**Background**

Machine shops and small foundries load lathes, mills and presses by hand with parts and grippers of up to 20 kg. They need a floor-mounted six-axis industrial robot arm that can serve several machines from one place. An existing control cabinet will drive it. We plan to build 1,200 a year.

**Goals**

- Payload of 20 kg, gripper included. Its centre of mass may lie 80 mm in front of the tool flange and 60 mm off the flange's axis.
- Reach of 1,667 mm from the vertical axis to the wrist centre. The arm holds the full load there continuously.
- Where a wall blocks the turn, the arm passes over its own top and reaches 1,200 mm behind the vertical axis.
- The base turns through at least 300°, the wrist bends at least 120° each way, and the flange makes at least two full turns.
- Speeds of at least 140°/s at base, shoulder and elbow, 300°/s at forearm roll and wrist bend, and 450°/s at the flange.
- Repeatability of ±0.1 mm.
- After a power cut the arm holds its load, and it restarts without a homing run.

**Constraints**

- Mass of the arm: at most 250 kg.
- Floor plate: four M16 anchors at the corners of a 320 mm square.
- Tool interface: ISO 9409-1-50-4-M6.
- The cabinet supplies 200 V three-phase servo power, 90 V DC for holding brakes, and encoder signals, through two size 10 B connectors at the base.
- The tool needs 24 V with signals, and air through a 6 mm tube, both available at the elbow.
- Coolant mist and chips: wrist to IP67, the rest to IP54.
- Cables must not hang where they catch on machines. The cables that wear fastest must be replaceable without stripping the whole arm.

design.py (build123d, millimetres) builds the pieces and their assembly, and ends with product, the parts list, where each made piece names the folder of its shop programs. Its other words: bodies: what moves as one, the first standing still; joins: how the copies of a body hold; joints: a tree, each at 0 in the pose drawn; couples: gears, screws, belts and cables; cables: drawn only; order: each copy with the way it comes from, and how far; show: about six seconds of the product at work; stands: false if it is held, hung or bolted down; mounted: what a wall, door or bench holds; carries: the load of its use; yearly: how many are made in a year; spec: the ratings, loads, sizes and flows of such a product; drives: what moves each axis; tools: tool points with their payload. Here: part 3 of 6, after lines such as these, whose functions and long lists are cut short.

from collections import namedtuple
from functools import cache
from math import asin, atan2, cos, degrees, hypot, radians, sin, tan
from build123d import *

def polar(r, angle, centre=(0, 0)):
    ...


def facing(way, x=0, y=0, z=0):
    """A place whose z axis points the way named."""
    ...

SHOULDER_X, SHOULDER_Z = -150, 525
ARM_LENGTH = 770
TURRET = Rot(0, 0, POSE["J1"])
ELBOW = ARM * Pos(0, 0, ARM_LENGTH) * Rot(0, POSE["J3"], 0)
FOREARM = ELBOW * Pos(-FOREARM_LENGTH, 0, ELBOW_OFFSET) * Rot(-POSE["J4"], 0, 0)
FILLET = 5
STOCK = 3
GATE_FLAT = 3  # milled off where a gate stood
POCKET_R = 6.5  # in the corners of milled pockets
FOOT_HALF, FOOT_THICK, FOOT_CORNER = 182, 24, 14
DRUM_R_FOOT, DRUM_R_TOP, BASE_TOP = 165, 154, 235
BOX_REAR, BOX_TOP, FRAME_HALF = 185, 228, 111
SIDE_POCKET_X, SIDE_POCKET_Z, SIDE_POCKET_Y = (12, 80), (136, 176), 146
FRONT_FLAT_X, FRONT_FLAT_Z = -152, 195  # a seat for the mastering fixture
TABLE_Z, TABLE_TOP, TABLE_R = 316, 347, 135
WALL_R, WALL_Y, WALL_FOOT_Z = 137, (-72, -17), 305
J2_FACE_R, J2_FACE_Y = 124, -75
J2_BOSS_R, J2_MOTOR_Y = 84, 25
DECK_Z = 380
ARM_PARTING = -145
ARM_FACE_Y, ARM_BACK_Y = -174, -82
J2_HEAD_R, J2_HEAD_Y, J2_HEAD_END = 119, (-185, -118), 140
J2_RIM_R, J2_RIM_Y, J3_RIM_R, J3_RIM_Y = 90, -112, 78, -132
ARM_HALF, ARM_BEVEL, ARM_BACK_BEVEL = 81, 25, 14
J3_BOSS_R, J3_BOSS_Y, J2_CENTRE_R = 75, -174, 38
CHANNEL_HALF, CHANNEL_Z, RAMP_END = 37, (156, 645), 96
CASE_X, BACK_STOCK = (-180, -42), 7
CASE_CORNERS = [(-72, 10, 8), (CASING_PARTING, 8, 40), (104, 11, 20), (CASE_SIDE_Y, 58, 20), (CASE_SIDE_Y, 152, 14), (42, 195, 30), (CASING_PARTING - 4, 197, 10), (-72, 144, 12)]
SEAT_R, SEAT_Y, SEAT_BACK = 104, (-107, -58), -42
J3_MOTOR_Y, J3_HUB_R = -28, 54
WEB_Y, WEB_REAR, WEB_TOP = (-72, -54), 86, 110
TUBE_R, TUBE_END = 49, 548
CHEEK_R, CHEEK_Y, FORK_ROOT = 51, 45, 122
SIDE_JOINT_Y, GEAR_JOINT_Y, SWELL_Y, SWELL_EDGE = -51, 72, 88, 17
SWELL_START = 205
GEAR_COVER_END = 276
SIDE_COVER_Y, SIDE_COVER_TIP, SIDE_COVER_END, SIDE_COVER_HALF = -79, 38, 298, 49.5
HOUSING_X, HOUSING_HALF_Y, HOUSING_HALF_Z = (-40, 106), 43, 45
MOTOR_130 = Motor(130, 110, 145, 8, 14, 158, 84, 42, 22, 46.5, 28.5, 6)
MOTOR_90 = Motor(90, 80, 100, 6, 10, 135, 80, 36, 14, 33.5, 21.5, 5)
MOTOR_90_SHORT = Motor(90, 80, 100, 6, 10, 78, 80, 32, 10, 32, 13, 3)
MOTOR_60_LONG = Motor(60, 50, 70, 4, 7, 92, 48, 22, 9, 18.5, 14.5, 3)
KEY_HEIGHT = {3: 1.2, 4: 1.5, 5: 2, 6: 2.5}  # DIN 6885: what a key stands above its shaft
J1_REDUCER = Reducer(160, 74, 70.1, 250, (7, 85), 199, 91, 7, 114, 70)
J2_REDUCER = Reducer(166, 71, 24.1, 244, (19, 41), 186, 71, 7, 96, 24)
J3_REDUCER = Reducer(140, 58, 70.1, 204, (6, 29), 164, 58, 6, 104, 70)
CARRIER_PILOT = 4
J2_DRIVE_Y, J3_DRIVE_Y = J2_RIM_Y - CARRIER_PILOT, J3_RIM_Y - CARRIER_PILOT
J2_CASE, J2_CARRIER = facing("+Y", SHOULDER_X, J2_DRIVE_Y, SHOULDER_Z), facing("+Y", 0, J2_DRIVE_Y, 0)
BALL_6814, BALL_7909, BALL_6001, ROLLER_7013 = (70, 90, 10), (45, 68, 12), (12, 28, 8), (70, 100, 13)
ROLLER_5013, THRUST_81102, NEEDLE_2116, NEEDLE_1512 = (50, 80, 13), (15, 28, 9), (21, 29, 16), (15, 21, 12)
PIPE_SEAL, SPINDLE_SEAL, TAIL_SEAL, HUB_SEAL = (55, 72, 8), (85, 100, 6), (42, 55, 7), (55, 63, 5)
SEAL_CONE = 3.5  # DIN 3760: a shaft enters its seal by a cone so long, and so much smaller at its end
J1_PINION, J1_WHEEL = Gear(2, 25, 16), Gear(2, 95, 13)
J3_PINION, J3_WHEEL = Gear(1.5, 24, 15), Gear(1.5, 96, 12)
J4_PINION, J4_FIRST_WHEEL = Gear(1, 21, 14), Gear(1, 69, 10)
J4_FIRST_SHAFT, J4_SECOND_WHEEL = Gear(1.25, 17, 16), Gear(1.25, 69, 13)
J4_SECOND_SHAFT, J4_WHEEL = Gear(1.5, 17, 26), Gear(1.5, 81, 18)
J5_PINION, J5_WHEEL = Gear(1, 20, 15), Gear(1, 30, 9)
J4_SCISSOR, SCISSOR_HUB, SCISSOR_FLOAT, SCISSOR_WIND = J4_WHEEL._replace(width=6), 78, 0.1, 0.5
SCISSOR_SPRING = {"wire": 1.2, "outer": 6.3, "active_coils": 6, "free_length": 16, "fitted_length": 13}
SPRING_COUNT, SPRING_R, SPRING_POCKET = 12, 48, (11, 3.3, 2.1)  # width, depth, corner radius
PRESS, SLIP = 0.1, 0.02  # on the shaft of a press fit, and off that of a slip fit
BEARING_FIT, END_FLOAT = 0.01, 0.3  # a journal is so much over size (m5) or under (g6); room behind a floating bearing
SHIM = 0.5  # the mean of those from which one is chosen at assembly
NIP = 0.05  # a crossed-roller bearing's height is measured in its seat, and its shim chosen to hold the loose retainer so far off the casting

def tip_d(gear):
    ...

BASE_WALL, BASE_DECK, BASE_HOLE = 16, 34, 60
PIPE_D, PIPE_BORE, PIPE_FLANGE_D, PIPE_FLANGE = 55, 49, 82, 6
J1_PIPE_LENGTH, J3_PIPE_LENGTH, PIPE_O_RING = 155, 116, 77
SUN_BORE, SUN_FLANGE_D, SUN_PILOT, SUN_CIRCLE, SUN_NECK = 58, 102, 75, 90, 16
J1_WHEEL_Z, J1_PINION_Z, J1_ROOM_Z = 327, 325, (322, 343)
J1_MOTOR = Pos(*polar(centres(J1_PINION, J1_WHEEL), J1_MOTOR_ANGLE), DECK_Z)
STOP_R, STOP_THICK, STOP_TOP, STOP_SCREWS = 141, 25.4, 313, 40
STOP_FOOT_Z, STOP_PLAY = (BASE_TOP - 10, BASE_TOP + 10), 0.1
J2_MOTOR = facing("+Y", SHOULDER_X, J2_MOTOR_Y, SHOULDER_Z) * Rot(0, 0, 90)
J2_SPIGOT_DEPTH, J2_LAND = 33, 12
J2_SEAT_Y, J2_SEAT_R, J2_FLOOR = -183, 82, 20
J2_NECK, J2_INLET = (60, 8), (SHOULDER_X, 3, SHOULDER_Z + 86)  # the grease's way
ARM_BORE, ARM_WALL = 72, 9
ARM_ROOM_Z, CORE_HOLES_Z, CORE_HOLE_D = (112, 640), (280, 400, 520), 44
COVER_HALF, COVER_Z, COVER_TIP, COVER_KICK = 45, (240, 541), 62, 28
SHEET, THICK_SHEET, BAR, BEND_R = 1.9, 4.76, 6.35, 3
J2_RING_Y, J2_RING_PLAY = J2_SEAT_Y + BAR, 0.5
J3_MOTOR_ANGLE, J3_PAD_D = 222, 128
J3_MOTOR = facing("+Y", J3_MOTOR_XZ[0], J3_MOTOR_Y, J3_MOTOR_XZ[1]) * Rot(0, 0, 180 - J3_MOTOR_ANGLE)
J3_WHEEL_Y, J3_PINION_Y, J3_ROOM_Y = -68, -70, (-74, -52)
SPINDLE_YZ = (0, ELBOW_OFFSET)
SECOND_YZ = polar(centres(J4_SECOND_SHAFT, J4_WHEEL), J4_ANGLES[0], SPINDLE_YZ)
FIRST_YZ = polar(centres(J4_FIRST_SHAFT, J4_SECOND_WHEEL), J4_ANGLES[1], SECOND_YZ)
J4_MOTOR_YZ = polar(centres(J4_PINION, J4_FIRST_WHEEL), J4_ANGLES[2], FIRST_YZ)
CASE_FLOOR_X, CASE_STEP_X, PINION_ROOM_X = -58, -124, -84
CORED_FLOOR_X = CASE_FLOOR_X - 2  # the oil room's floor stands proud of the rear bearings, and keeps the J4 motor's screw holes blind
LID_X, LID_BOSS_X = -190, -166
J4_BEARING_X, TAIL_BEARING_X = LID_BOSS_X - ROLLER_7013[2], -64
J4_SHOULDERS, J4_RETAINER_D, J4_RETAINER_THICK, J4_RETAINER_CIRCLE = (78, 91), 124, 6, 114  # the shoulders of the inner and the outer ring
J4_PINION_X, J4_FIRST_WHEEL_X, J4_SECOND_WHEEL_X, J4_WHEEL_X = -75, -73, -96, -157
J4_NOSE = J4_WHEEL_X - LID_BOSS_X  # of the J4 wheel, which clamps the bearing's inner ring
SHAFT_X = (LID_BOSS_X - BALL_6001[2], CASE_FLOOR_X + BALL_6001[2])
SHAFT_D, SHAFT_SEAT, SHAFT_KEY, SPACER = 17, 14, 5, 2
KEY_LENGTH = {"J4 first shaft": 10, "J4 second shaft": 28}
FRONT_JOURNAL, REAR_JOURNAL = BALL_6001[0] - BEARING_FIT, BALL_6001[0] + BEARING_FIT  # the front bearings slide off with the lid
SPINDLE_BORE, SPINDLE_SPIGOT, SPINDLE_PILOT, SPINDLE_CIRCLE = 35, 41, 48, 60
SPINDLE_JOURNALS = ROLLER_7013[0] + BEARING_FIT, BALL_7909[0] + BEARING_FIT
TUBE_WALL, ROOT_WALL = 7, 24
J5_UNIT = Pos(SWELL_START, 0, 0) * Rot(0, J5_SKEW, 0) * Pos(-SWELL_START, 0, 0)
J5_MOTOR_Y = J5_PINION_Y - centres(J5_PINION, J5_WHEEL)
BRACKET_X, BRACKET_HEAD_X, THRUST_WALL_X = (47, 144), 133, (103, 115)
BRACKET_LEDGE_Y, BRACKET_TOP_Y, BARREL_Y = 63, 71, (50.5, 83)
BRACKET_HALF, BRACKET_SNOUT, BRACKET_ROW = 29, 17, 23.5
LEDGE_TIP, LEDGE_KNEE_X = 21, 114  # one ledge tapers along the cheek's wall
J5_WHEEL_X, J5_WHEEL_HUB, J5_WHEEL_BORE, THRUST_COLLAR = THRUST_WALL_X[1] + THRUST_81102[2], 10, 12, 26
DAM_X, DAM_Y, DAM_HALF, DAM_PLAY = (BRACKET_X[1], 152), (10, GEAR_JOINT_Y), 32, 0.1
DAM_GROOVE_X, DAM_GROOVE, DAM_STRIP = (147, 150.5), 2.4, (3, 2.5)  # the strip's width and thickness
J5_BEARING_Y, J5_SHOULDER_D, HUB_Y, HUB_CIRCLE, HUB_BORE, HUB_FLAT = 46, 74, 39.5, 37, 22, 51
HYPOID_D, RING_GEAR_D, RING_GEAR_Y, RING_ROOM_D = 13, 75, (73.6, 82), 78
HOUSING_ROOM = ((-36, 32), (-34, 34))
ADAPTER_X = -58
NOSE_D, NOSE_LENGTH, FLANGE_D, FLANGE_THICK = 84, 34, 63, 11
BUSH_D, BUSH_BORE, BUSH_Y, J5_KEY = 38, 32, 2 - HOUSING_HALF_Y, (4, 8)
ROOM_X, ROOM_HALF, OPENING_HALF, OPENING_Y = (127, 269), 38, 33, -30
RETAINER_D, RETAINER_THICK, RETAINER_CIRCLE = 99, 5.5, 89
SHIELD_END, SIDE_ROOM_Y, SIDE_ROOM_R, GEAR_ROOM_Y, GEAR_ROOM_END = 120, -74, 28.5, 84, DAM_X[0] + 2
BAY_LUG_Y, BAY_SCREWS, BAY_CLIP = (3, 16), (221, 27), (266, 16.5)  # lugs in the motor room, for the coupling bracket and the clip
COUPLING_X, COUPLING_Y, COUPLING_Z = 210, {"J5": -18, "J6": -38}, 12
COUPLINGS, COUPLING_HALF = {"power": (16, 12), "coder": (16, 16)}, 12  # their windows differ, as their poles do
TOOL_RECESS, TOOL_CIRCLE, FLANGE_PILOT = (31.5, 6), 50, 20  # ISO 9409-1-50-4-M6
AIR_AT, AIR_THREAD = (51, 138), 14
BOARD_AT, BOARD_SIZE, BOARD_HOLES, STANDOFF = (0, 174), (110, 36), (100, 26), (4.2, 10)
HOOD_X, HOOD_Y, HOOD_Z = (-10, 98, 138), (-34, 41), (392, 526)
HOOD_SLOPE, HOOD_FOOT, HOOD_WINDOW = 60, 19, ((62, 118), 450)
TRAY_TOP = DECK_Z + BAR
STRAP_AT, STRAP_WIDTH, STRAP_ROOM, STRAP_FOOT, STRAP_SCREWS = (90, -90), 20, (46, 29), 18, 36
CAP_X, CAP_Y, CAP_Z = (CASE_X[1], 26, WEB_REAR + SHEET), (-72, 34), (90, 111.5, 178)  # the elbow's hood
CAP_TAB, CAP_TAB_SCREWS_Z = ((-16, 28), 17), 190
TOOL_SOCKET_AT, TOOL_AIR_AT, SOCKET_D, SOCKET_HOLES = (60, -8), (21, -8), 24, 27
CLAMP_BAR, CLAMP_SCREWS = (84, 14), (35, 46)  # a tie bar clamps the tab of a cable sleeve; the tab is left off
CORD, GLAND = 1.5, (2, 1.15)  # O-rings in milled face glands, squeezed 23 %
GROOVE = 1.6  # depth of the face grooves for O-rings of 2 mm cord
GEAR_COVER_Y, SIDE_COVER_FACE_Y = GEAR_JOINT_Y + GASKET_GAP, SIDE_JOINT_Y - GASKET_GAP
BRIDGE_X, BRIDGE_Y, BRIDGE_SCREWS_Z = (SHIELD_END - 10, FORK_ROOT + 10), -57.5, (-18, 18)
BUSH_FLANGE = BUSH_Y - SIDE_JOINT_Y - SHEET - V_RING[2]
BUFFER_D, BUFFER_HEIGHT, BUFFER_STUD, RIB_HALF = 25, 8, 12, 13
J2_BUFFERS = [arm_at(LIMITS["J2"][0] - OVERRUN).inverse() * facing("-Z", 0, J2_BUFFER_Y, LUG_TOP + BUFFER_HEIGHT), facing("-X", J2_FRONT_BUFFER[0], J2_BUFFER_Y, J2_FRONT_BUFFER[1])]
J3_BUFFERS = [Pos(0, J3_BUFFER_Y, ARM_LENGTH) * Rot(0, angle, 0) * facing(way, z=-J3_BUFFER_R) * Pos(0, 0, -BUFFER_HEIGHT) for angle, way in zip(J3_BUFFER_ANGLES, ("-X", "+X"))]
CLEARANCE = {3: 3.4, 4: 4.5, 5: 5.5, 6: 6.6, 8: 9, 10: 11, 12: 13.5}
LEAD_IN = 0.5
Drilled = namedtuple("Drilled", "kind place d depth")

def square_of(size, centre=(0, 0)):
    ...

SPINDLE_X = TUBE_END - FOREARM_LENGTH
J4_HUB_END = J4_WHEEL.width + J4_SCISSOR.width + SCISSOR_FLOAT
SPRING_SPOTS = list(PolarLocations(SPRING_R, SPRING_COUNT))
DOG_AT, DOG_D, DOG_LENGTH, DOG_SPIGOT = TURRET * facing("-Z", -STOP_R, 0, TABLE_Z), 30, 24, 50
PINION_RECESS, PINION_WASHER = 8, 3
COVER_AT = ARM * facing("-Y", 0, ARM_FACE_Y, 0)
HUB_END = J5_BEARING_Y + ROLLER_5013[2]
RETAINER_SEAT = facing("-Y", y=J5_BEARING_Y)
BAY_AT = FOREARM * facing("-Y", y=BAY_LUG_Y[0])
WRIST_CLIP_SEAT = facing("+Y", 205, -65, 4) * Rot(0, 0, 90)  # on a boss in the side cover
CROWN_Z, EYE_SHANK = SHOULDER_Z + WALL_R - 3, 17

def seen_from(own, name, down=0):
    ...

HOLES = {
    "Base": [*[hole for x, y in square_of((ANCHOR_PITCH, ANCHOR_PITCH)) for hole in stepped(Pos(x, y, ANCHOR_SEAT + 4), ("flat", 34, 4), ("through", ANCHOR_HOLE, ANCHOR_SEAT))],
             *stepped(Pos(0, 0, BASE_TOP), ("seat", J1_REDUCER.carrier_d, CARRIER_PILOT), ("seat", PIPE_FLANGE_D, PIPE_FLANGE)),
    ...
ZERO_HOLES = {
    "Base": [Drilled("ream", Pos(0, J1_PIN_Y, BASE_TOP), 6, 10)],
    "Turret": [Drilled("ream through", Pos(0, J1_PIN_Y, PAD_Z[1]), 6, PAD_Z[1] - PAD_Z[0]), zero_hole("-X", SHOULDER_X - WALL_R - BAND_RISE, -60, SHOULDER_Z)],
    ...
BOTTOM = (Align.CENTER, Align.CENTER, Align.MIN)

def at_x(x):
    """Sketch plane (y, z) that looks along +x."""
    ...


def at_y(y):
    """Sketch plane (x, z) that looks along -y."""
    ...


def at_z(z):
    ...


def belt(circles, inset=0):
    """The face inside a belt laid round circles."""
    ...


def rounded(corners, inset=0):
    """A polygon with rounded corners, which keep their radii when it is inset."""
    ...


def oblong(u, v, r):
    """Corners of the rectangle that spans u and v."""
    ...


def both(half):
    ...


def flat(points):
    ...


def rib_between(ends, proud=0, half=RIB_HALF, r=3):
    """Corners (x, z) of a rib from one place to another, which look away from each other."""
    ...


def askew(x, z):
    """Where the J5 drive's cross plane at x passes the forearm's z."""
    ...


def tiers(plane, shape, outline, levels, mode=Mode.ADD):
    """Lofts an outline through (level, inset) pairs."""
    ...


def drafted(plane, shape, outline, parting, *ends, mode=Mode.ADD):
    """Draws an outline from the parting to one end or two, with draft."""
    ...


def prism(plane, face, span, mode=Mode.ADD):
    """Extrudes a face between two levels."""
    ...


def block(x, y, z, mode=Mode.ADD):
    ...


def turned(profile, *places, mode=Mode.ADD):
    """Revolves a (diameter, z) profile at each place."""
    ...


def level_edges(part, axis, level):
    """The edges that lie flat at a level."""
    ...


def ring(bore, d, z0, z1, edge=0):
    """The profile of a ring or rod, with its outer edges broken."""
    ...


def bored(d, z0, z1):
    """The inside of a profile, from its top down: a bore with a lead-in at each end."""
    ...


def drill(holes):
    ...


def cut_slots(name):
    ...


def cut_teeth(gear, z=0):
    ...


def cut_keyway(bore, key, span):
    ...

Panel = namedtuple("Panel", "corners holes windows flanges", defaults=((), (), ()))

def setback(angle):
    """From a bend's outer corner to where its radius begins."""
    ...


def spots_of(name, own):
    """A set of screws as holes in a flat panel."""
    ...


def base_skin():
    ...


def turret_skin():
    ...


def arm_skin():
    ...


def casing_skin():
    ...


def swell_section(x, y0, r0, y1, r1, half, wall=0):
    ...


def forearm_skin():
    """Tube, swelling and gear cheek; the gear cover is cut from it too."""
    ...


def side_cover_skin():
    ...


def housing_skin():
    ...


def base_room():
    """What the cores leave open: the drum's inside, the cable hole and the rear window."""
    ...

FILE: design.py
@cache
def base_pockets():
    """Two shallow pockets in each side of the drum."""
    with BuildPart() as pockets:
        tiers(at_y, rounded, oblong(SIDE_POCKET_X, SIDE_POCKET_Z, 6), [(-SIDE_POCKET_Y, 3), (-DRUM_R_FOOT, -2)])
        mirror(about=Plane.YZ)
        mirror(about=Plane.XZ)
    return pockets.part


def make_base():
    with BuildPart() as base:
        add(base_skin())
        add([base_room(), base_pockets()], mode=Mode.SUBTRACT)
        block((-200, BOX_REAR), both(200), (0, BASE_TOP), Mode.INTERSECT)
        prism(at_z, belt(STOP_FOOT, -STOP_PLAY), STOP_FOOT_Z, Mode.SUBTRACT)
        block((-FOOT_HALF, FRONT_FLAT_X), both(FOOT_HALF), (FRONT_FLAT_Z, BASE_TOP), Mode.SUBTRACT)
        cut_slots("Base")
        drill(HOLES["Base"] + ZERO_HOLES["Base"])
    return base.part


@cache
def turret_rooms():
    """Cored rooms round the J1 gears and along J2, with stock in their bores"""
    with BuildPart() as rooms:
        gears, ceiling = J1_REDUCER.spigot_d - 2 * STOCK, J1_ROOM_Z[1] - STOCK
        turned([(0, TABLE_Z - 15), (gears, TABLE_Z - 15), (gears, ceiling), (BASE_HOLE, ceiling), (BASE_HOLE, DECK_Z + 15), (0, DECK_Z + 15)])
        floor, step = J1_ROOM_Z[0] - DECK_Z, -26
        turned([(0, floor), (62, floor), (64, step - 6), (96, step), (96, 15), (0, 15)], J1_MOTOR)
        bore, depth = J2_REDUCER.spigot_d - 2 * STOCK, J2_SPIGOT_DEPTH - STOCK
        relief, land, land_z = MOTOR_130.pilot + 2 * STOCK, MOTOR_130.pilot - 2 * STOCK, J2_MOTOR_Y - J2_LAND - J2_FACE_Y
        turned([(0, -10), (bore, -10), (bore, depth), (relief, depth), (relief, land_z), (land, land_z), (land, land_z + J2_LAND), (0, land_z + J2_LAND)], facing("+Y", SHOULDER_X, J2_FACE_Y, SHOULDER_Z))
    return rooms.part


INLET_FLAT = ((SHOULDER_X - 40, SHOULDER_X + 40), (J2_INLET[1] - 10, J2_MOTOR_Y), (J2_INLET[2], J2_INLET[2] + 12))
UNDERSIDE = [(-164, -170, 10), (200, -170, 10), (200, 220, 10), (-190, 220, 10), (-190, WALL_Y[1] + 1, 10), (-164, WALL_Y[1] + 1, 2)]  # milled round the wall's toe
DECK_PADS = [oblong((-110, 90), (50, 220), 10), oblong((31, 130), (-100, 80), 10), oblong((10, 50), both(15), 10)]  # the last opens the cable hole's rim towards the tray


def make_turret():
    with BuildPart() as turret:
        add(turret_skin())
        add(turret_rooms(), mode=Mode.SUBTRACT)
        prism(at_z, rounded(UNDERSIDE), (TABLE_Z - 20, TABLE_Z), Mode.SUBTRACT)
        for pad in DECK_PADS:
            prism(at_z, rounded(pad), (DECK_Z, DECK_Z + 12), Mode.SUBTRACT)
        turned(ring(0, 2 * WALL_R, 0, 5), facing("-Y", SHOULDER_X, J2_FACE_Y, SHOULDER_Z), mode=Mode.SUBTRACT)
        turned(ring(0, 2 * J2_BOSS_R + 6, 0, 5), J2_MOTOR, mode=Mode.SUBTRACT)
        block(*INLET_FLAT, Mode.SUBTRACT)
        split(bisect_by=at_z(CROWN_Z), keep=Keep.BOTTOM)
        cut_slots("Turret")
        drill(HOLES["Turret"] + ZERO_HOLES["Turret"])
    return turret.part


CLOVER = [c for a in (90, 210, 330) for c in ((*polar(50, a), 24), (*polar(56, a + 60), -16))]
KIDNEYS, KIDNEY_R, KIDNEY_WIDTH, KIDNEY_DEPTH = ((22, 34), (158, 34), (270, 42)), 95, 20, 52


@cache
def arm_rooms():
    """The cored hollow of the shank with its three print holes, and the grease room and three pockets in the shoulder head"""
    half, back = ARM_HALF - ARM_WALL - 1, ARM_BACK_Y - ARM_WALL
    floor, rib = ARM_PARTING + ARM_WALL, CHANNEL_HALF + ARM_WALL + 1
    side = [(rib, floor, 6), (rib, ARM_FACE_Y + ARM_WALL, 4), (half - 11, ARM_FACE_Y + ARM_WALL, 4), (half, ARM_PARTING - 4, 8), (half, back - 10, 8), (half - 10, back, 8)]
    with BuildPart() as rooms:
        prism(at_z, rounded(side + [(-u, v, r) for u, v, r in side[::-1]]), ARM_ROOM_Z)
        z0, z1 = ARM_ROOM_Z
        along = [(-170, z0, 4), (-126, z0, 4), (-126, 140, 20), (back + 2, 242, 30), (back + 2, 554, 20), (-139, z1, 4), (-170, z1, 4)]
        prism(at_x, rounded(along), both(ARM_HALF), Mode.INTERSECT)
        turned(ring(0, CORE_HOLE_D - 2 * STOCK, -ARM_WALL - 2, 2), *[facing("+Y", 0, ARM_BACK_Y, z) for z in CORE_HOLES_Z])
        tiers(at_y, belt, CLOVER, [(J2_SEAT_Y + J2_FLOOR, 1), (J2_DRIVE_Y - J2_NECK[1], 0)])
        turned(ring(0, J2_NECK[0], -J2_NECK[1], CARRIER_PILOT + STOCK + 2), J2_CARRIER)
        with BuildSketch(at_y(J2_RIM_Y + STOCK + 2)):
            for middle, half_angle in KIDNEYS:
                SlotArc(Edge.make_circle(KIDNEY_R, start_angle=middle - half_angle, end_angle=middle + half_angle), KIDNEY_WIDTH)
        extrude(amount=KIDNEY_DEPTH)
        turned(ring(0, ARM_BORE - 2 * STOCK, -STOCK - 2, 50), facing("+Y", 0, J3_BOSS_Y, ARM_LENGTH))
    return rooms.part


ARM_FACES = [(facing("+Y", y=J2_RIM_Y), J2_RIM_R), (facing("+Y", 0, J3_RIM_Y, ARM_LENGTH), J3_RIM_R), (facing("-Y", 0, J3_BOSS_Y, ARM_LENGTH), J3_BOSS_R)]
BUFFER_SEATS = [at_y(at.position.Y - RIB_HALF) * rounded(rib_between([at, at * Pos(0, 0, 14)], 0, RIB_HALF + 7, POCKET_R)) for at in J2_BUFFERS + J3_BUFFERS]


def make_lower_arm():
    with BuildPart() as arm:
        add(arm_skin())
        add(arm_rooms(), mode=Mode.SUBTRACT)
        turned(ring(2 * J2_CENTRE_R, 2 * J2_SEAT_R, 0, 2 * BAR), facing("-Y", y=J2_RING_Y), mode=Mode.SUBTRACT)
        split(bisect_by=at_z(GATE_FLAT - J2_HEAD_R), keep=Keep.TOP)
        for place, r in ARM_FACES:
            turned(ring(0, 2 * r + 8, 0, STOCK), place, mode=Mode.SUBTRACT)
        extrude(BUFFER_SEATS, amount=40, dir=(0, 1, 0), mode=Mode.SUBTRACT)
        cut_slots("Lower arm")
        drill(HOLES["Lower arm"] + ZERO_HOLES["Lower arm"])
    return arm.part


GEAR_ROOM = [(*SECOND_YZ, 47), (*FIRST_YZ, 38.5)]
FRONT_ROOM, REAR_ROOM = [(*SPINDLE_YZ, 65), *GEAR_ROOM], [(0, 140, 36), (*SPINDLE_YZ, 42), (-8, 50, 26), *GEAR_ROOM]
LID_GLAND = [(y, z, r + 3) for y, z, r in FRONT_ROOM]  # its middle line, inside the screws and dowels


@cache
def casing_rooms():
    """Cored rooms for the J4 gears and the J3 reducer"""
    with BuildPart() as rooms:
        prism(at_x, belt([*REAR_ROOM, (*J4_MOTOR_YZ, 26)]), (PINION_ROOM_X, CORED_FLOOR_X))
        fillet(level_edges(rooms.part, "X", CORED_FLOOR_X), 3)
        prism(at_x, belt(REAR_ROOM), (CASE_STEP_X - 24, PINION_ROOM_X))
        prism(at_x, belt(FRONT_ROOM), (CASE_X[0] - 12, CASE_STEP_X))
        turned(ring(0, BALL_7909[1] + 9, 0, 8), facing("+X", TAIL_BEARING_X, *SPINDLE_YZ), mode=Mode.SUBTRACT)
        bore, floor = J3_REDUCER.spigot_d - 2 * STOCK, J3_ROOM_Y[1] - STOCK
        turned([(0, SEAT_Y[0] - 8), (bore, SEAT_Y[0] - 8), (bore, floor), (52, floor), (52, J3_MOTOR_Y + 2), (0, J3_MOTOR_Y + 2)], facing("+Y"))
    return rooms.part


CASE_BACK = [(-100, WEB_TOP + 9, 10), (-40, WEB_TOP + 9, 2), (-40, 62, 10), (180, 62, 10), (180, 220, 10), (-100, 220, 10)]


def make_elbow_casing():
    with BuildPart() as casing:
        add(casing_skin())
        add(casing_rooms(), mode=Mode.SUBTRACT)
        block((CASE_X[0], 150), (SEAT_Y[0], 200), both(250), Mode.INTERSECT)
        prism(at_x, rounded(CASE_BACK), (CASE_X[1], CASE_X[1] + 10), Mode.SUBTRACT)
        block((WEB_REAR, WEB_REAR + 5), (-80, -45), (60, 120), Mode.SUBTRACT)
        with Locations(J3_MOTOR):
            turned(ring(0, J3_PAD_D, 0, STOCK + 1), mode=Mode.SUBTRACT)
        prism(at_x, belt(LID_GLAND, -GLAND[0] / 2) - belt(LID_GLAND, GLAND[0] / 2), (CASE_X[0], CASE_X[0] + GLAND[1]), Mode.SUBTRACT)
        drill(HOLES["Elbow casing"] + ZERO_HOLES["Elbow casing"])
    return casing.part


LID_BOSSES = [(*SPINDLE_YZ, J4_RETAINER_D / 2), (*SECOND_YZ, 22), (*FIRST_YZ, 22)]


@cache
def lid_skin():
    with BuildPart() as lid:
        tiers(at_x, rounded, CASE_CORNERS, [(LID_X - STOCK, 1.6), (CASE_X[0] + STOCK, 1)])
        for y, z, r in LID_BOSSES:
            with Locations(facing("+X", CASE_X[0] + STOCK, y, z)):
                Cone(r + 0.5, r, LID_BOSS_X - CASE_X[0], align=BOTTOM)
    return lid.part


def make_gear_case_lid():
    with BuildPart() as lid:
        add(lid_skin())
        block((LID_X, LID_BOSS_X), both(250), both(250), Mode.INTERSECT)
        prism(at_x, rounded(CASE_CORNERS, -5) - belt(LID_BOSSES, -1), (CASE_X[0], LID_BOSS_X), Mode.SUBTRACT)
        cut_slots("Gear case lid")
        drill(HOLES["Gear case lid"])
    return lid.part


CABLE_OPENING = oblong((ROOM_X[0] + 6, ROOM_X[1] + 6), both(OPENING_HALF), 10)


@cache
def forearm_room():
    """The cored room for the J5 motor, open to both sides, and the tube's bore"""
    (x0, x1), half = ROOM_X, ROOM_HALF
    with BuildPart() as room:
        prism(at_y, rounded([(x0, -half, 3), (x1 - 24, -half, 10), (x1, 5 - half, 8), (x1, half - 10, 8), (x1 - 24, half, 10), (x0, half, 3)]), (OPENING_Y, SWELL_Y))
        prism(at_y, rounded(CABLE_OPENING), (SIDE_JOINT_Y - 10, OPENING_Y + 1))
        loft([swell_section(x1 - 14, -42, 14, 62, 20, half - 4), swell_section(320, -38, 30, 49, 32, 38), swell_section(350, -36, 32, 36, 32, 36)], ruled=True)
        turned(ring(0, 2 * (TUBE_R - TUBE_WALL), 305, TUBE_END - ROOT_WALL, 4), facing("+X"))
        turned(ring(0, SPINDLE_BORE - 5, TUBE_END - ROOT_WALL, TUBE_END + 8), facing("+X"))
        # walls and floor of the well for J5's spur gears, with stock
        with BuildPart(mode=Mode.SUBTRACT):
            prism(at_y, flat([(FORK_ROOT, -CHEEK_R), askew(DAM_X[1] + 2, -CHEEK_R), askew(DAM_X[1] + 2, CHEEK_R), (FORK_ROOT, CHEEK_R)]), (DAM_Y[0] - 6, SWELL_Y))
            well = at_y(DAM_Y[0] + STOCK) * rounded(oblong((BRACKET_HEAD_X, SWELL_START), both(DAM_HALF - STOCK), FILLET))
            extrude(J5_UNIT * well, amount=SWELL_Y, dir=(0, 1, 0), mode=Mode.SUBTRACT)
        for x, z in (BAY_SCREWS, (BAY_SCREWS[0], -BAY_SCREWS[1]), BAY_CLIP):
            prism(at_y, belt([(x, z, 6.5), (x, z / abs(z) * CHEEK_R, 10)]), BAY_LUG_Y, Mode.SUBTRACT)
    return room.part


LEDGE_SIDE = [(BRACKET_X[0], -BRACKET_HALF), (BRACKET_X[1], -BRACKET_HALF), (BRACKET_X[1], BRACKET_HALF), (LEDGE_KNEE_X, BRACKET_HALF), (BRACKET_X[0], LEDGE_TIP)]
# Pockets in the cheek for the J5 drive's ledge, barrel, hypoid pinion, head, pinion screw and fillets: (corners, floor)
CHEEK_POCKETS = [([(x - (5 if z < 0 else 4), z + 1.5 * z / abs(z), POCKET_R) for x, z in LEDGE_SIDE], BRACKET_LEDGE_Y),
                 (oblong((BRACKET_X[0] - 3, BRACKET_X[1]), both(BRACKET_SNOUT + 1.5), POCKET_R), BARREL_Y[0] - 1), (oblong((10, 60), both(9), POCKET_R), HUB_END - 0.3),
                 (oblong((BRACKET_HEAD_X - 2.5, DAM_X[1] + 14), both(DAM_HALF + DAM_PLAY), POCKET_R), DAM_Y[0] - DAM_PLAY),
                 *[(oblong((BRACKET_HEAD_X - 5.5, BRACKET_X[1]), both(half), POCKET_R), floor) for half, floor in ((BRACKET_SNOUT + 5, J5_MOTOR_Y - 8), (DAM_HALF, BRACKET_LEDGE_Y - 1))]]


def make_forearm():
    with BuildPart() as forearm:
        add(forearm_skin())
        block((-60, TUBE_END), (SIDE_JOINT_Y, GEAR_JOINT_Y), both(60), Mode.INTERSECT)
        add(forearm_room(), mode=Mode.SUBTRACT)
        for corners, floor in CHEEK_POCKETS:
            extrude(J5_UNIT * (at_y(floor) * rounded(corners)), amount=SWELL_Y, dir=(0, 1, 0), mode=Mode.SUBTRACT)
        turned(ring(0, 2 * CHEEK_R + 2, 0, STOCK), RETAINER_SEAT, mode=Mode.SUBTRACT)
        drill(HOLES["Forearm"] + ZERO_HOLES["Forearm"])
    return forearm.part


SCALLOP_R = {"Gear cover screw": 4, "Side cover screw": 8}


def scallops(name):
    """The floors of the slots that open a cover's screw heads to the outside."""
    faces, r = [], SCALLOP_R[name]
    for x, y, z in (place.position for place in seen_from(FOREARM, name)):
        faces.append(at_y(y) * belt([(x, z, r), (*polar(12, degrees(atan2(z, min(x, 0))), (x, z)), r)]))
    return faces


# The gear cover's room is milled with its joint face, in two steps that follow its rounded outside: (outline, floor)
GEAR_COVER_POCKETS = [([(0, 0, r), *[(*askew(GEAR_ROOM_END - 10, z), 10) for z in both(r - 10)]], floor)
                      for r, floor in ((RING_ROOM_D / 2, GEAR_ROOM_Y - 2), (RING_ROOM_D / 2 - 3, GEAR_ROOM_Y))]


@cache
def gear_cover_room():
    """As cored."""
    with BuildPart() as room:
        tiers(at_y, belt, GEAR_COVER_POCKETS[0][0], [(GEAR_JOINT_Y - STOCK - 1, 2), (GEAR_ROOM_Y - STOCK, 2.5)])
        fillet(level_edges(room.part, "Y", GEAR_ROOM_Y - STOCK), 3)
    return room.part


@cache
def gear_cover_skin():
    with BuildPart() as cover:
        add(forearm_skin())
        drafted(at_y, rounded, oblong((-70, GEAR_COVER_END), both(70), 3), GEAR_JOINT_Y - STOCK, SWELL_Y + 1, mode=Mode.INTERSECT)
    return cover.part


def make_gear_cover():
    with BuildPart() as cover:
        add(gear_cover_skin())
        for outline, floor in GEAR_COVER_POCKETS:
            prism(at_y, belt(outline), (GEAR_JOINT_Y - STOCK, floor), Mode.SUBTRACT)
        split(bisect_by=at_y(GEAR_COVER_Y), keep=Keep.BOTTOM)
        extrude(scallops("Gear cover screw"), amount=20, dir=(0, 1, 0), mode=Mode.SUBTRACT)
        drill(HOLES["Gear cover"])
    return cover.part


@cache
def side_cover_room():
    with BuildPart() as room:
        drafted(at_y, belt, [(0, 0, SIDE_ROOM_R), (240, -17, 10), (240, 17, 10)], SIDE_JOINT_Y + STOCK + 1, SIDE_ROOM_Y)
        fillet(level_edges(room.part, "Y", SIDE_ROOM_Y), 4)
        turned([(0, -10), (17, -10), (15, 2), (0, 2)], WRIST_CLIP_SEAT, mode=Mode.SUBTRACT)
        prism(at_z, rounded(oblong(BRIDGE_X, (BRIDGE_Y, 0), 3)), both(SIDE_COVER_HALF), Mode.SUBTRACT)
        fillet([e for e in room.edges(Select.NEW) if e.bounding_box().size.Z < 1], 2)
    return room.part


def make_side_cover():
    with BuildPart() as cover:
        add(side_cover_skin())
        add(side_cover_room(), mode=Mode.SUBTRACT)
        split(bisect_by=at_y(SIDE_COVER_FACE_Y), keep=Keep.TOP)
        extrude(scallops("Side cover screw"), amount=20, dir=(0, -1, 0), mode=Mode.SUBTRACT)
        drill(HOLES["Side cover"])
    return cover.part


@cache
def housing_room():
    (y, z), end = HOUSING_ROOM, HOUSING_X[1] - 7
    with BuildPart() as room:
        loft([at_x(HOUSING_X[0] - 8) * rounded(oblong(y, z, 9)), at_x(end - 22) * rounded(oblong(y, z, 9)),
              at_x(end) * rounded(oblong((y[0] + 2, y[1]), both(12), 9))], ruled=True)
    return room.part


HUB_SIDE = (both(HUB_FLAT), (HUB_Y, CHEEK_Y), both(CHEEK_R))  # milled off housing and adapter, to seat the hub and clear the retainer


def make_wrist_housing():
    with BuildPart() as housing:
        add(housing_skin())
        add(housing_room(), mode=Mode.SUBTRACT)
        split(bisect_by=at_x(HOUSING_X[0]), keep=Keep.TOP)
        block(*HUB_SIDE, Mode.SUBTRACT)
        drill(HOLES["Wrist housing"] + ZERO_HOLES["Wrist housing"])
    return housing.part


# ================================================================ milled pieces
HEAD_Y = (J5_MOTOR_Y - BRACKET_HALF, BRACKET_TOP_Y)
ADAPTER_CORNERS = oblong(both(HOUSING_HALF_Y), both(HOUSING_HALF_Z), FILLET)
STOP_SIDE = [(56, STOP_FOOT_Z[0], 1), (56, STOP_FOOT_Z[1], 1), (26, STOP_FOOT_Z[1], 5), (7, BASE_TOP + 31, 40), (7, STOP_TOP, 3)]
STOP_CORNERS, STOP_WINDOW = STOP_SIDE + [(-u, v, r) for u, v, r in STOP_SIDE[::-1]], [(-23, BASE_TOP, 4), (23, BASE_TOP, 4), (0, BASE_TOP + 27, 4)]
STOP_FOOT = [(STOP_R, y, STOP_THICK / 2) for y in both(STOP_SCREWS)]


def make_j1_stop():
    with BuildPart() as stop:
        prism(at_z, belt(STOP_FOOT), (STOP_FOOT_Z[0], STOP_TOP))
        prism(at_x, rounded(STOP_CORNERS) - rounded(STOP_WINDOW), (0, BOX_REAR), Mode.INTERSECT)
        drill(HOLES["J1 stop"])
    return stop.part


def make_j5_bracket():
    """Holds the J5 motor's plate and the hypoid pinion's needle and thrust bearings"""
    with BuildPart() as bracket:
        block((BRACKET_HEAD_X, BRACKET_X[1]), HEAD_Y, both(BRACKET_HALF))
        block((BRACKET_X[0], BRACKET_HEAD_X), BARREL_Y, both(BRACKET_SNOUT))
        prism(at_y, flat(LEDGE_SIDE), (BRACKET_LEDGE_Y, BRACKET_TOP_Y))
        fillet([e for e in level_edges(bracket.part, "X", BRACKET_HEAD_X) if abs((e % 0).Z) > 0.9 and HEAD_Y[0] + 1 < e.center().Y < BARREL_Y[1] - 1], 4)
        cut_slots("J5 bracket")
        drill(HOLES["J5 bracket"])
    return bracket.part


def make_j5_motor_plate():
    with BuildPart() as plate:
        block(DAM_X, DAM_Y, both(DAM_HALF))
        with BuildPart(mode=Mode.SUBTRACT):
            block(DAM_GROOVE_X, DAM_Y, both(DAM_HALF))
            block(DAM_GROOVE_X, (DAM_Y[0] + DAM_GROOVE, DAM_Y[1]), both(DAM_HALF - DAM_GROOVE), Mode.SUBTRACT)
        cut_slots("J5 motor plate")
        drill(HOLES["J5 motor plate"])
    return plate.part


def make_j6_adapter():
    """It lies on flange sealant, laid round the housing's opening inside the screws"""
    with BuildPart() as adapter:
        prism(at_x, rounded(ADAPTER_CORNERS), (ADAPTER_X, HOUSING_X[0]))
        block(*HUB_SIDE, Mode.SUBTRACT)
        cut_slots("J6 adapter")
        drill(HOLES["J6 adapter"] + ZERO_HOLES["J6 adapter"])
    return adapter.part

def pipe_profile(length):
    """The reducer's carrier traps its flange, and squeezes the O-ring in the flange's step."""
    step = PIPE_FLANGE - GROOVE
    return [(PIPE_FLANGE_D - 1, 0), (PIPE_FLANGE_D + PRESS, LEAD_IN), (PIPE_FLANGE_D + PRESS, step), (PIPE_O_RING, step), (PIPE_O_RING, PIPE_FLANGE), (PIPE_D, PIPE_FLANGE),
            (PIPE_D, length - SEAL_CONE), (PIPE_D - SEAL_CONE, length), *bored(PIPE_BORE, 0, length)]


def rim(gear):
    """Both ends of the teeth are chamfered down to the pitch circle, to slide into mesh."""
    pitch, lead = gear.module * gear.teeth, 0.6 * gear.module
    return [(pitch, 0), (tip_d(gear), lead), (tip_d(gear), gear.width - lead), (pitch, gear.width)]


def motor_pinion_profile(gear, motor, hub_d, recess_d):
    length = PINION_RECESS + 0.5 + motor.seat
    return [*rim(gear), (hub_d, gear.width), (hub_d, length - LEAD_IN), (hub_d - 1, length),
            *bored(motor.shaft_d, 0, length)[:2], (motor.shaft_d, PINION_RECESS), (recess_d, PINION_RECESS), (recess_d, 0)]


def hub_wheel_profile(gear, x):
    length = CASE_FLOOR_X - SPACER - x
    return [*rim(gear), (26, gear.width), (26, length - LEAD_IN), (25, length), *bored(SHAFT_SEAT, 0, length)]


def shaft_profile(gear, teeth_x, wheel_x):
    (x0, x1), front, rear, seat, seat_end = SHAFT_X, FRONT_JOURNAL, REAR_JOURNAL, SHAFT_SEAT - SLIP, CASE_FLOOR_X - SPACER - 0.2
    return [(0, x0), (front - 1, x0), (front, x0 + LEAD_IN), (front, LID_BOSS_X), (SHAFT_D, LID_BOSS_X), (SHAFT_D, teeth_x),
            *[(u, teeth_x + z) for u, z in rim(gear)], (SHAFT_D, teeth_x + gear.width), (SHAFT_D, wheel_x), (seat, wheel_x),
            (seat, seat_end - LEAD_IN), (seat - 1, seat_end), (rear, seat_end), (rear, x1 - LEAD_IN), (rear - 1, x1), (0, x1)]


def spindle_profile():
    bearing, wheel = J4_BEARING_X - SPINDLE_X, LID_BOSS_X - 0.2 - SPINDLE_X
    tail, end = TAIL_BEARING_X - SPINDLE_X, CASE_X[1] + SEAL_CONE - SPINDLE_X
    seal, spigot, pilot, front, rear = tail + BALL_7909[2], SPINDLE_SPIGOT - SLIP, SPINDLE_PILOT - SLIP, *SPINDLE_JOURNALS
    return [(spigot - 1, -4), (spigot, -3.5), (spigot, 0), (SPINDLE_SEAL[0], 0), (SPINDLE_SEAL[0], bearing - SEAL_CONE - 1), (SPINDLE_SEAL[0] - SEAL_CONE, bearing - 1),
            (J4_SHOULDERS[0], bearing), (front, bearing), (front, wheel - LEAD_IN), (front - 1, wheel),
            (pilot, wheel), (pilot, tail), (rear, tail), (rear, seal - LEAD_IN), (rear - 1, seal),
            (TAIL_SEAL[0], seal), (TAIL_SEAL[0], end - SEAL_CONE), (TAIL_SEAL[0] - SEAL_CONE, end), *bored(SPINDLE_BORE, -4, end)]


def retainer_profile(bore, d, thick, bearing):
    """It lies on flange sealant; the shim in its recess clamps the bearing's outer ring."""
    recess = bearing[1] + 0.2
    return [(recess, 0), *ring(0, d, 0, thick, 0.3)[1:-1], *bored(bore, 0, thick)[:2], (bore, SHIM - NIP), (recess, SHIM - NIP)]


FIRST_TEETH_X, SECOND_TEETH_X = J4_SECOND_WHEEL_X - 1.5, J4_WHEEL_X - 1
HUB_JOURNAL, HUB_FACE = ROLLER_5013[0] + BEARING_FIT, HUB_END - 0.2
PROFILES = {
    "J1 pipe": pipe_profile(J1_PIPE_LENGTH),
    "J3 pipe": pipe_profile(J3_PIPE_LENGTH),
    "J1 wheel": rim(J1_WHEEL) + bored(SUN_PILOT, 0, J1_WHEEL.width),
    "J3 wheel": rim(J3_WHEEL) + bored(SUN_PILOT, 0, J3_WHEEL.width),
    "J1 pinion": motor_pinion_profile(J1_PINION, MOTOR_130, 40, 31),
    "J3 pinion": motor_pinion_profile(J3_PINION, MOTOR_90, 28, 21),
    "J4 pinion": rim(J4_PINION) + bored(MOTOR_90_SHORT.shaft_d, 0, J4_PINION.width),
    "J4 first wheel": hub_wheel_profile(J4_FIRST_WHEEL, J4_FIRST_WHEEL_X),
    "J4 second wheel": hub_wheel_profile(J4_SECOND_WHEEL, J4_SECOND_WHEEL_X),
    "J4 first shaft": shaft_profile(J4_FIRST_SHAFT, FIRST_TEETH_X, J4_FIRST_WHEEL_X),
    "J4 second shaft": shaft_profile(J4_SECOND_SHAFT, SECOND_TEETH_X, J4_SECOND_WHEEL_X),
    "J4 wheel": [(J4_SHOULDERS[0], -J4_NOSE), (J4_SHOULDERS[0], 0), *rim(J4_WHEEL), (SCISSOR_HUB - 2 * SLIP, J4_WHEEL.width), (SCISSOR_HUB - 2 * SLIP, J4_HUB_END - LEAD_IN), (SCISSOR_HUB - 1, J4_HUB_END),
                 *bored(SPINDLE_PILOT, -J4_NOSE, J4_HUB_END)],
    "J4 scissor wheel": rim(J4_SCISSOR) + bored(SCISSOR_HUB, 0, J4_SCISSOR.width),
    "J4 spindle": spindle_profile(),
    "Shaft spacer": ring(12.1, SHAFT_D, 0, SPACER),
    "J5 pinion": rim(J5_PINION) + bored(MOTOR_60_LONG.shaft_d, 0, J5_PINION.width),
    "J5 wheel": [(THRUST_COLLAR, -J5_WHEEL_HUB), (THRUST_COLLAR, 0), *rim(J5_WHEEL), (19, J5_WHEEL.width), (19, J5_WHEEL.width - PINION_RECESS),
                 (J5_WHEEL_BORE, J5_WHEEL.width - PINION_RECESS), (J5_WHEEL_BORE, 0.3 - J5_WHEEL_HUB), (J5_WHEEL_BORE + 0.6, -J5_WHEEL_HUB)],
    "J5 hub": [(HUB_SEAL[0] - SEAL_CONE, HUB_Y), (HUB_SEAL[0], HUB_Y + SEAL_CONE), (HUB_SEAL[0], J5_BEARING_Y), (HUB_JOURNAL, J5_BEARING_Y), (HUB_JOURNAL, HUB_FACE - LEAD_IN),
               (HUB_JOURNAL - 1, HUB_FACE), *bored(HUB_BORE, HUB_Y, HUB_FACE)],
    "J4 retainer": retainer_profile(J4_SHOULDERS[1], J4_RETAINER_D, J4_RETAINER_THICK, ROLLER_7013),
    "J5 retainer": retainer_profile(HUB_SEAL[1], RETAINER_D, RETAINER_THICK, ROLLER_5013),
    # the V-ring, which bears on the shield, keeps the bush's flange in its seat
    "Cable bush": [(BUSH_D - 1, -4.5), (BUSH_D + PRESS, -4), (BUSH_D + PRESS, 0), (46, 0), (46, BUSH_FLANGE), (BUSH_D, BUSH_FLANGE), (BUSH_D, 11.5), (BUSH_D - 1, 12), *bored(BUSH_BORE, -4.5, 12)],
    "Stop dog": ring(0, DOG_D - SLIP, -DOG_SPIGOT, DOG_LENGTH, 2),
    "Tool flange": [*ring(0, FLANGE_D, 0, FLANGE_THICK, 1)[1:-1], *bored(TOOL_RECESS[0], 0, FLANGE_THICK)[:2], (TOOL_RECESS[0], FLANGE_THICK - TOOL_RECESS[1]),
                    (FLANGE_PILOT, FLANGE_THICK - TOOL_RECESS[1]), *bored(FLANGE_PILOT, 0, 5)[2:]],
}
# Each gear's teeth and where they begin; bore and key of those with a keyway.
TEETH = {"J1 wheel": (J1_WHEEL, 0), "J3 wheel": (J3_WHEEL, 0), "J1 pinion": (J1_PINION, 0), "J3 pinion": (J3_PINION, 0), "J4 pinion": (J4_PINION, 0),
         "J4 first wheel": (J4_FIRST_WHEEL, 0), "J4 second wheel": (J4_SECOND_WHEEL, 0), "J4 first shaft": (J4_FIRST_SHAFT, FIRST_TEETH_X),
         "J4 second shaft": (J4_SECOND_SHAFT, SECOND_TEETH_X), "J4 wheel": (J4_WHEEL, 0), "J4 scissor wheel": (J4_SCISSOR, 0), "J5 pinion": (J5_PINION, 0), "J5 wheel": (J5_WHEEL, 0)}
KEYWAYS = {"J1 pinion": (MOTOR_130.shaft_d, MOTOR_130.key), "J3 pinion": (MOTOR_90.shaft_d, MOTOR_90.key), "J4 pinion": (MOTOR_90_SHORT.shaft_d, MOTOR_90_SHORT.key),
           "J4 first wheel": (SHAFT_SEAT, SHAFT_KEY), "J4 second wheel": (SHAFT_SEAT, SHAFT_KEY), "J5 pinion": (MOTOR_60_LONG.shaft_d, MOTOR_60_LONG.key), "J5 wheel": (J5_WHEEL_BORE, J5_KEY[0])}
SPRING_FACES = {"J4 wheel": (J4_WHEEL.width, 1), "J4 scissor wheel": (0, -1)}  # the face with the pockets, and the way that they are staggered


def spring_pockets(name):
    (z, way), (width, _, r) = SPRING_FACES[name], SPRING_POCKET
    pocket = rounded(oblong(both(width / 2), both((SCISSOR_SPRING["fitted_length"] + SCISSOR_WIND) / 2), r))
    return [at * Pos(0, way * SCISSOR_WIND / 2, z) * pocket for at in SPRING_SPOTS]


def key_floor(shaft_d, key):
    return shaft_d / 2 + KEY_HEIGHT[key] - key


def key_at(axis, shaft_d, key, z):
    return axis * facing("+X", key_floor(shaft_d, key), 0, z)


def keyseat_at(name):
    return key_at(Location(), SHAFT_SEAT, SHAFT_KEY, CASE_FLOOR_X - SPACER - 1.6 - KEY_LENGTH[name] / 2)


def round_piece(name):
    """Revolves a piece, then cuts the teeth, keyway and holes that it has."""
    with BuildPart() as piece:
        with BuildSketch(Plane.XZ):
            Polygon([(d / 2, z) for d, z in PROFILES[name]], align=None)
        revolve(axis=Axis.Z)
        if name in KEYWAYS:
            cut_keyway(*KEYWAYS[name], both(50))
        if name in HOLES:
            drill(HOLES[name] + ZERO_HOLES.get(name, []))
        if name in SPRING_FACES:
            extrude(spring_pockets(name), amount=SPRING_POCKET[1], both=True, mode=Mode.SUBTRACT)
        if name in TEETH:
            cut_teeth(*TEETH[name])
    return piece.part


def countershaft(name):
    with BuildPart() as shaft:
        add(round_piece(name))
        with BuildSketch(Plane(keyseat_at(name))):
            SlotOverall(KEY_LENGTH[name], SHAFT_KEY)
        extrude(amount=SHAFT_KEY, mode=Mode.SUBTRACT)
    return shaft.part


def make_j1_pipe():
    return round_piece("J1 pipe")


def make_j3_pipe():
    return round_piece("J3 pipe")


def make_j1_wheel():
    return round_piece("J1 wheel")


def make_j3_wheel():
    return round_piece("J3 wheel")


def make_j1_pinion():
    return round_piece("J1 pinion")


def make_j3_pinion():
    return round_piece("J3 pinion")


def make_j4_pinion():
    return round_piece("J4 pinion")


def make_j4_first_wheel():
    return round_piece("J4 first wheel")


def make_j4_second_wheel():
    return round_piece("J4 second wheel")


def make_j4_first_shaft():
    return countershaft("J4 first shaft")


def make_j4_second_shaft():
    return countershaft("J4 second shaft")


def make_j4_wheel():
    return round_piece("J4 wheel")


def make_j4_scissor_wheel():
    return round_piece("J4 scissor wheel")


def make_scissor_spring():
    with BuildPart() as spring:
        turned(ring(SCISSOR_SPRING["outer"] - 2 * SCISSOR_SPRING["wire"], SCISSOR_SPRING["outer"], 0, SCISSOR_SPRING["fitted_length"]))
    return spring.part


def make_j4_spindle():
    return round_piece("J4 spindle")


def make_j4_retainer():
    return round_piece("J4 retainer")


def make_shaft_spacer():
    return round_piece("Shaft spacer")


def make_j5_pinion():
    return round_piece("J5 pinion")


def make_j5_wheel():
    return round_piece("J5 wheel")


def make_j5_hub():
    return round_piece("J5 hub")


def make_j5_retainer():
    return round_piece("J5 retainer")


def make_cable_bush():
    return round_piece("Cable bush")


def make_stop_dog():
    return round_piece("Stop dog")


def make_tool_flange():
    return round_piece("Tool flange")


# ================================================================ sheet metal
def strip(half, length, r=0, **more):
    return Panel([(-half, 0, 0), (half, 0, 0), (half, length, r), (-half, length, r)], **more)


def wide_strip(half, length, **more):
    """A panel between two bends that reaches out to the side walls."""
    side = [(half, 0, 0), (half + BEND_R - 0.5, 2, 0), (half + BEND_R - 0.5, length - 2, 0), (half, length, 0)]
    return Panel(side + [(-u, v, r) for u, v, r in side[::-1]], **more)


def far_edge(half, length, angle, panel):
    return [((-half, length), (half, length), angle, panel)]


def turret_hood_panel():
    """The roof, about the middle of its front edge, with both sides and the sloping back."""
    (x0, x1, x2), (z0, z1), corner = HOOD_X, HOOD_Z, setback(90)
    half, roof = (HOOD_Y[1] - HOOD_Y[0]) / 2 - corner, x1 - x0 - setback(HOOD_SLOPE)
    knee = z1 - (x2 - x1) * tan(radians(HOOD_SLOPE))
    slope = (x2 - x1) / cos(radians(HOOD_SLOPE)) - setback(HOOD_SLOPE) - setback(90 - HOOD_SLOPE)
    back = knee - TRAY_TOP - setback(90 - HOOD_SLOPE) - corner
    holes = [(y - sum(HOOD_Y) / 2, x - x2 - BEND_R, d) for x, y, d in spots_of("Turret hood screw", TURRET)]
    tail = wide_strip(half, back, flanges=far_edge(half, back, 90, strip(half, HOOD_FOOT, 3, holes=holes)))
    tail = wide_strip(half, slope, flanges=far_edge(half, slope, HOOD_SLOPE - 90, tail))
    (w0, w1), lintel = HOOD_WINDOW
    side = [(x0, z1 - corner, 0), (x0 + roof, z1 - corner, 0), (x1 + 4, z1 - corner - 2, 0), (x2, knee, 3), (x2, z0, 2), (w1, z0, 2), (w1, lintel, 4), (w0, lintel, 4), (w0, z0, 2), (x0, z0, 2)]
    skirt = [*side[:3], (x1 + 24, z1 - 42, 3), (x0, z1 - 42, 2)]  # the far side is open below for the motor leads
    wall = lambda way: Panel([(way * (x - x0 - roof / 2), z1 - corner - z, r) for x, z, r in (skirt if way > 0 else side)][::way])
    return Panel(oblong((0, roof), both(half), 0), flanges=[((roof, half), (roof, -half), -HOOD_SLOPE, tail), ((0, half), (roof, half), -90, wall(1)), ((roof, -half), (0, -half), -90, wall(-1))])


def elbow_hood_panel():
    """The roof, with the near side, a tab in front, and the slope that carries the tool's socket and air union."""
    (x0, x1, x2), (z0, z1, z2), corner = CAP_X, CAP_Z, setback(90)
    y0, y1, front, rear = CAP_Y[0] + corner, CAP_Y[1], x0 + corner, x1 - setback(45)
    half, middle, knee = (y1 - y0) / 2, (y0 + y1) / 2, z2 - (x2 - x1)
    slope = hypot(x2 - x1, x2 - x1) - 2 * setback(45)
    *tab_screws, lip_screw = [place.position for place in seen_from(ELBOW, "Elbow hood screw")]
    lip = wide_strip(half, knee - setback(45) - z0, holes=[(middle - lip_screw.Y, knee - setback(45) - lip_screw.Z, CLEARANCE[5])])
    fittings = [(*TOOL_SOCKET_AT, SOCKET_D + 0.5), (*TOOL_AIR_AT, AIR_THREAD + 0.5), *[(*spot, CLEARANCE[3]) for spot in square_of((SOCKET_HOLES, SOCKET_HOLES), TOOL_SOCKET_AT)]]
    tail = wide_strip(half, slope, holes=[(middle - y, s - setback(45), d) for s, y, d in fittings], flanges=far_edge(half, slope, -45, lip))
    (t0, t1), height = CAP_TAB
    tab = strip((t1 - t0) / 2, height, 3, holes=[(at.Y - (t0 + t1) / 2, at.Z - z2 - BEND_R, CLEARANCE[5]) for at in tab_screws])
    side = [(front, z2 - corner, 0), (rear, z2 - corner, 0), (x1 + corner + 1, z2 - corner - 1, 0), (x2, knee, 2), (x2, z1, 1), (x0 + 7, z1, 2), (x0 + 7, z1 + 9, 1), (x0 + 1, z1 + 9, 2), (x0 + 1, z2 - corner - 4, 0)]
    wall = Panel([((front + rear) / 2 - x, z2 - corner - z, r) for x, z, r in side][::-1])
    return Panel(oblong((front, rear), (y0, y1), 0), flanges=[((front, t0), (front, t1), 90, tab), ((rear, y1), (rear, y0), -45, tail), ((rear, y0), (front, y0), -90, wall)])


def arm_cover_panel():
    side = [(COVER_HALF, 0, 0), (COVER_HALF, COVER_TIP - 9, 2), (COVER_HALF - 9, COVER_TIP, 2)]
    tip = Panel(side + [(-u, v, r) for u, v, r in side[::-1]], holes=[(u, CLAMP_SCREWS[1], CLEARANCE[5]) for u in both(CLAMP_SCREWS[0])])
    return Panel(oblong(both(COVER_HALF), COVER_Z, 0), holes=spots_of("Arm cover screw", COVER_AT),
                 flanges=far_edge(COVER_HALF, COVER_Z[1], COVER_KICK, tip) + far_edge(-COVER_HALF, COVER_Z[0], COVER_KICK, tip))


def strap_panel():
    half, reach, leg = STRAP_WIDTH / 2, STRAP_ROOM[0] / 2 - BEND_R, STRAP_ROOM[1] - 2 * BEND_R - SHEET
    foot = strip(half, STRAP_FOOT, 3, holes=[(0, STRAP_SCREWS - STRAP_ROOM[0] / 2 - setback(90), CLEARANCE[6])])
    side = strip(half, leg, flanges=far_edge(half, leg, 90, foot))
    return Panel(oblong(both(reach), both(half), 0), flanges=[((reach, half), (reach, -half), -90, side), ((-reach, -half), (-reach, half), -90, side)])


def mirrored(side):
    """An outline from its side on +v."""
    return [(u, -v, r) for u, v, r in side] + side[::-1]


def window(centre, size, r):
    return [(u, v, r) for u, v, _ in oblong((centre[0] - size[0] / 2, centre[0] + size[0] / 2), (centre[1] - size[1] / 2, centre[1] + size[1] / 2), 0)]


def coupling_panel():
    """A foot on the forearm's lugs, and a wall with a window for each coupling."""
    half, front = BAY_SCREWS[1] + 5, COUPLING_X + BEND_R
    windows = [window((z, BAY_LUG_Y[0] - y - setback(90)), size, 0) for size, z in zip(COUPLINGS.values(), (COUPLING_Z, -COUPLING_Z)) for y in COUPLING_Y.values()]
    return Panel(mirrored([(front, half, 0), (BAY_SCREWS[0] + 6, half, 3)]), spots_of("Bay screw", BAY_AT), flanges=[((front, -half), (front, half), 90, strip(half, 48, 5, windows=windows))])


def dam_seal_panel():
    half, floor, width = DAM_HALF - DAM_GROOVE, DAM_Y[0] + DAM_GROOVE, DAM_STRIP[0]
    return Panel(mirrored([(floor - width, half + width, 0), (DAM_Y[1], half + width, 0), (DAM_Y[1], half, 0), (floor, half, 0)]))


HOOD_AT = TURRET * Pos(HOOD_X[0], sum(HOOD_Y) / 2, HOOD_Z[1] - SHEET)
CAP_AT = ELBOW * Pos(0, 0, CAP_Z[2] - SHEET)
GEAR_GASKET_SIDE = [(-49.5, 49.4, 48), (218, 49.4, 20), (255, 47, 30), (GEAR_COVER_END - 1, 36, 3)]
GEAR_GASKET_WINDOWS = [[*[(askew(GEAR_ROOM_END, -v)[0], v, 8) for v in both(RING_ROOM_D / 2)], *mirrored([(-RING_ROOM_D / 2, RING_ROOM_D / 2, RING_ROOM_D / 2 - 1)])[::-1]],
                       [*[(askew(DAM_X[1], -v)[0], v, 1) for v in both(-ROOM_HALF)], *mirrored([(ROOM_X[1] - 21, ROOM_HALF, 10), (ROOM_X[1], 32, 8)])]]
SIDE_GASKET_SIDE = [(-37, 37, 36), (FORK_ROOT, 37, 2), (FORK_ROOT, 49, 2), (SIDE_COVER_END - 1, 49, 12)]
HOLES["Rear plate"] += [Drilled("through", Pos(u, v, THICK_SHEET), STANDOFF[0], THICK_SHEET) for u, v in square_of(BOARD_HOLES, BOARD_AT)]
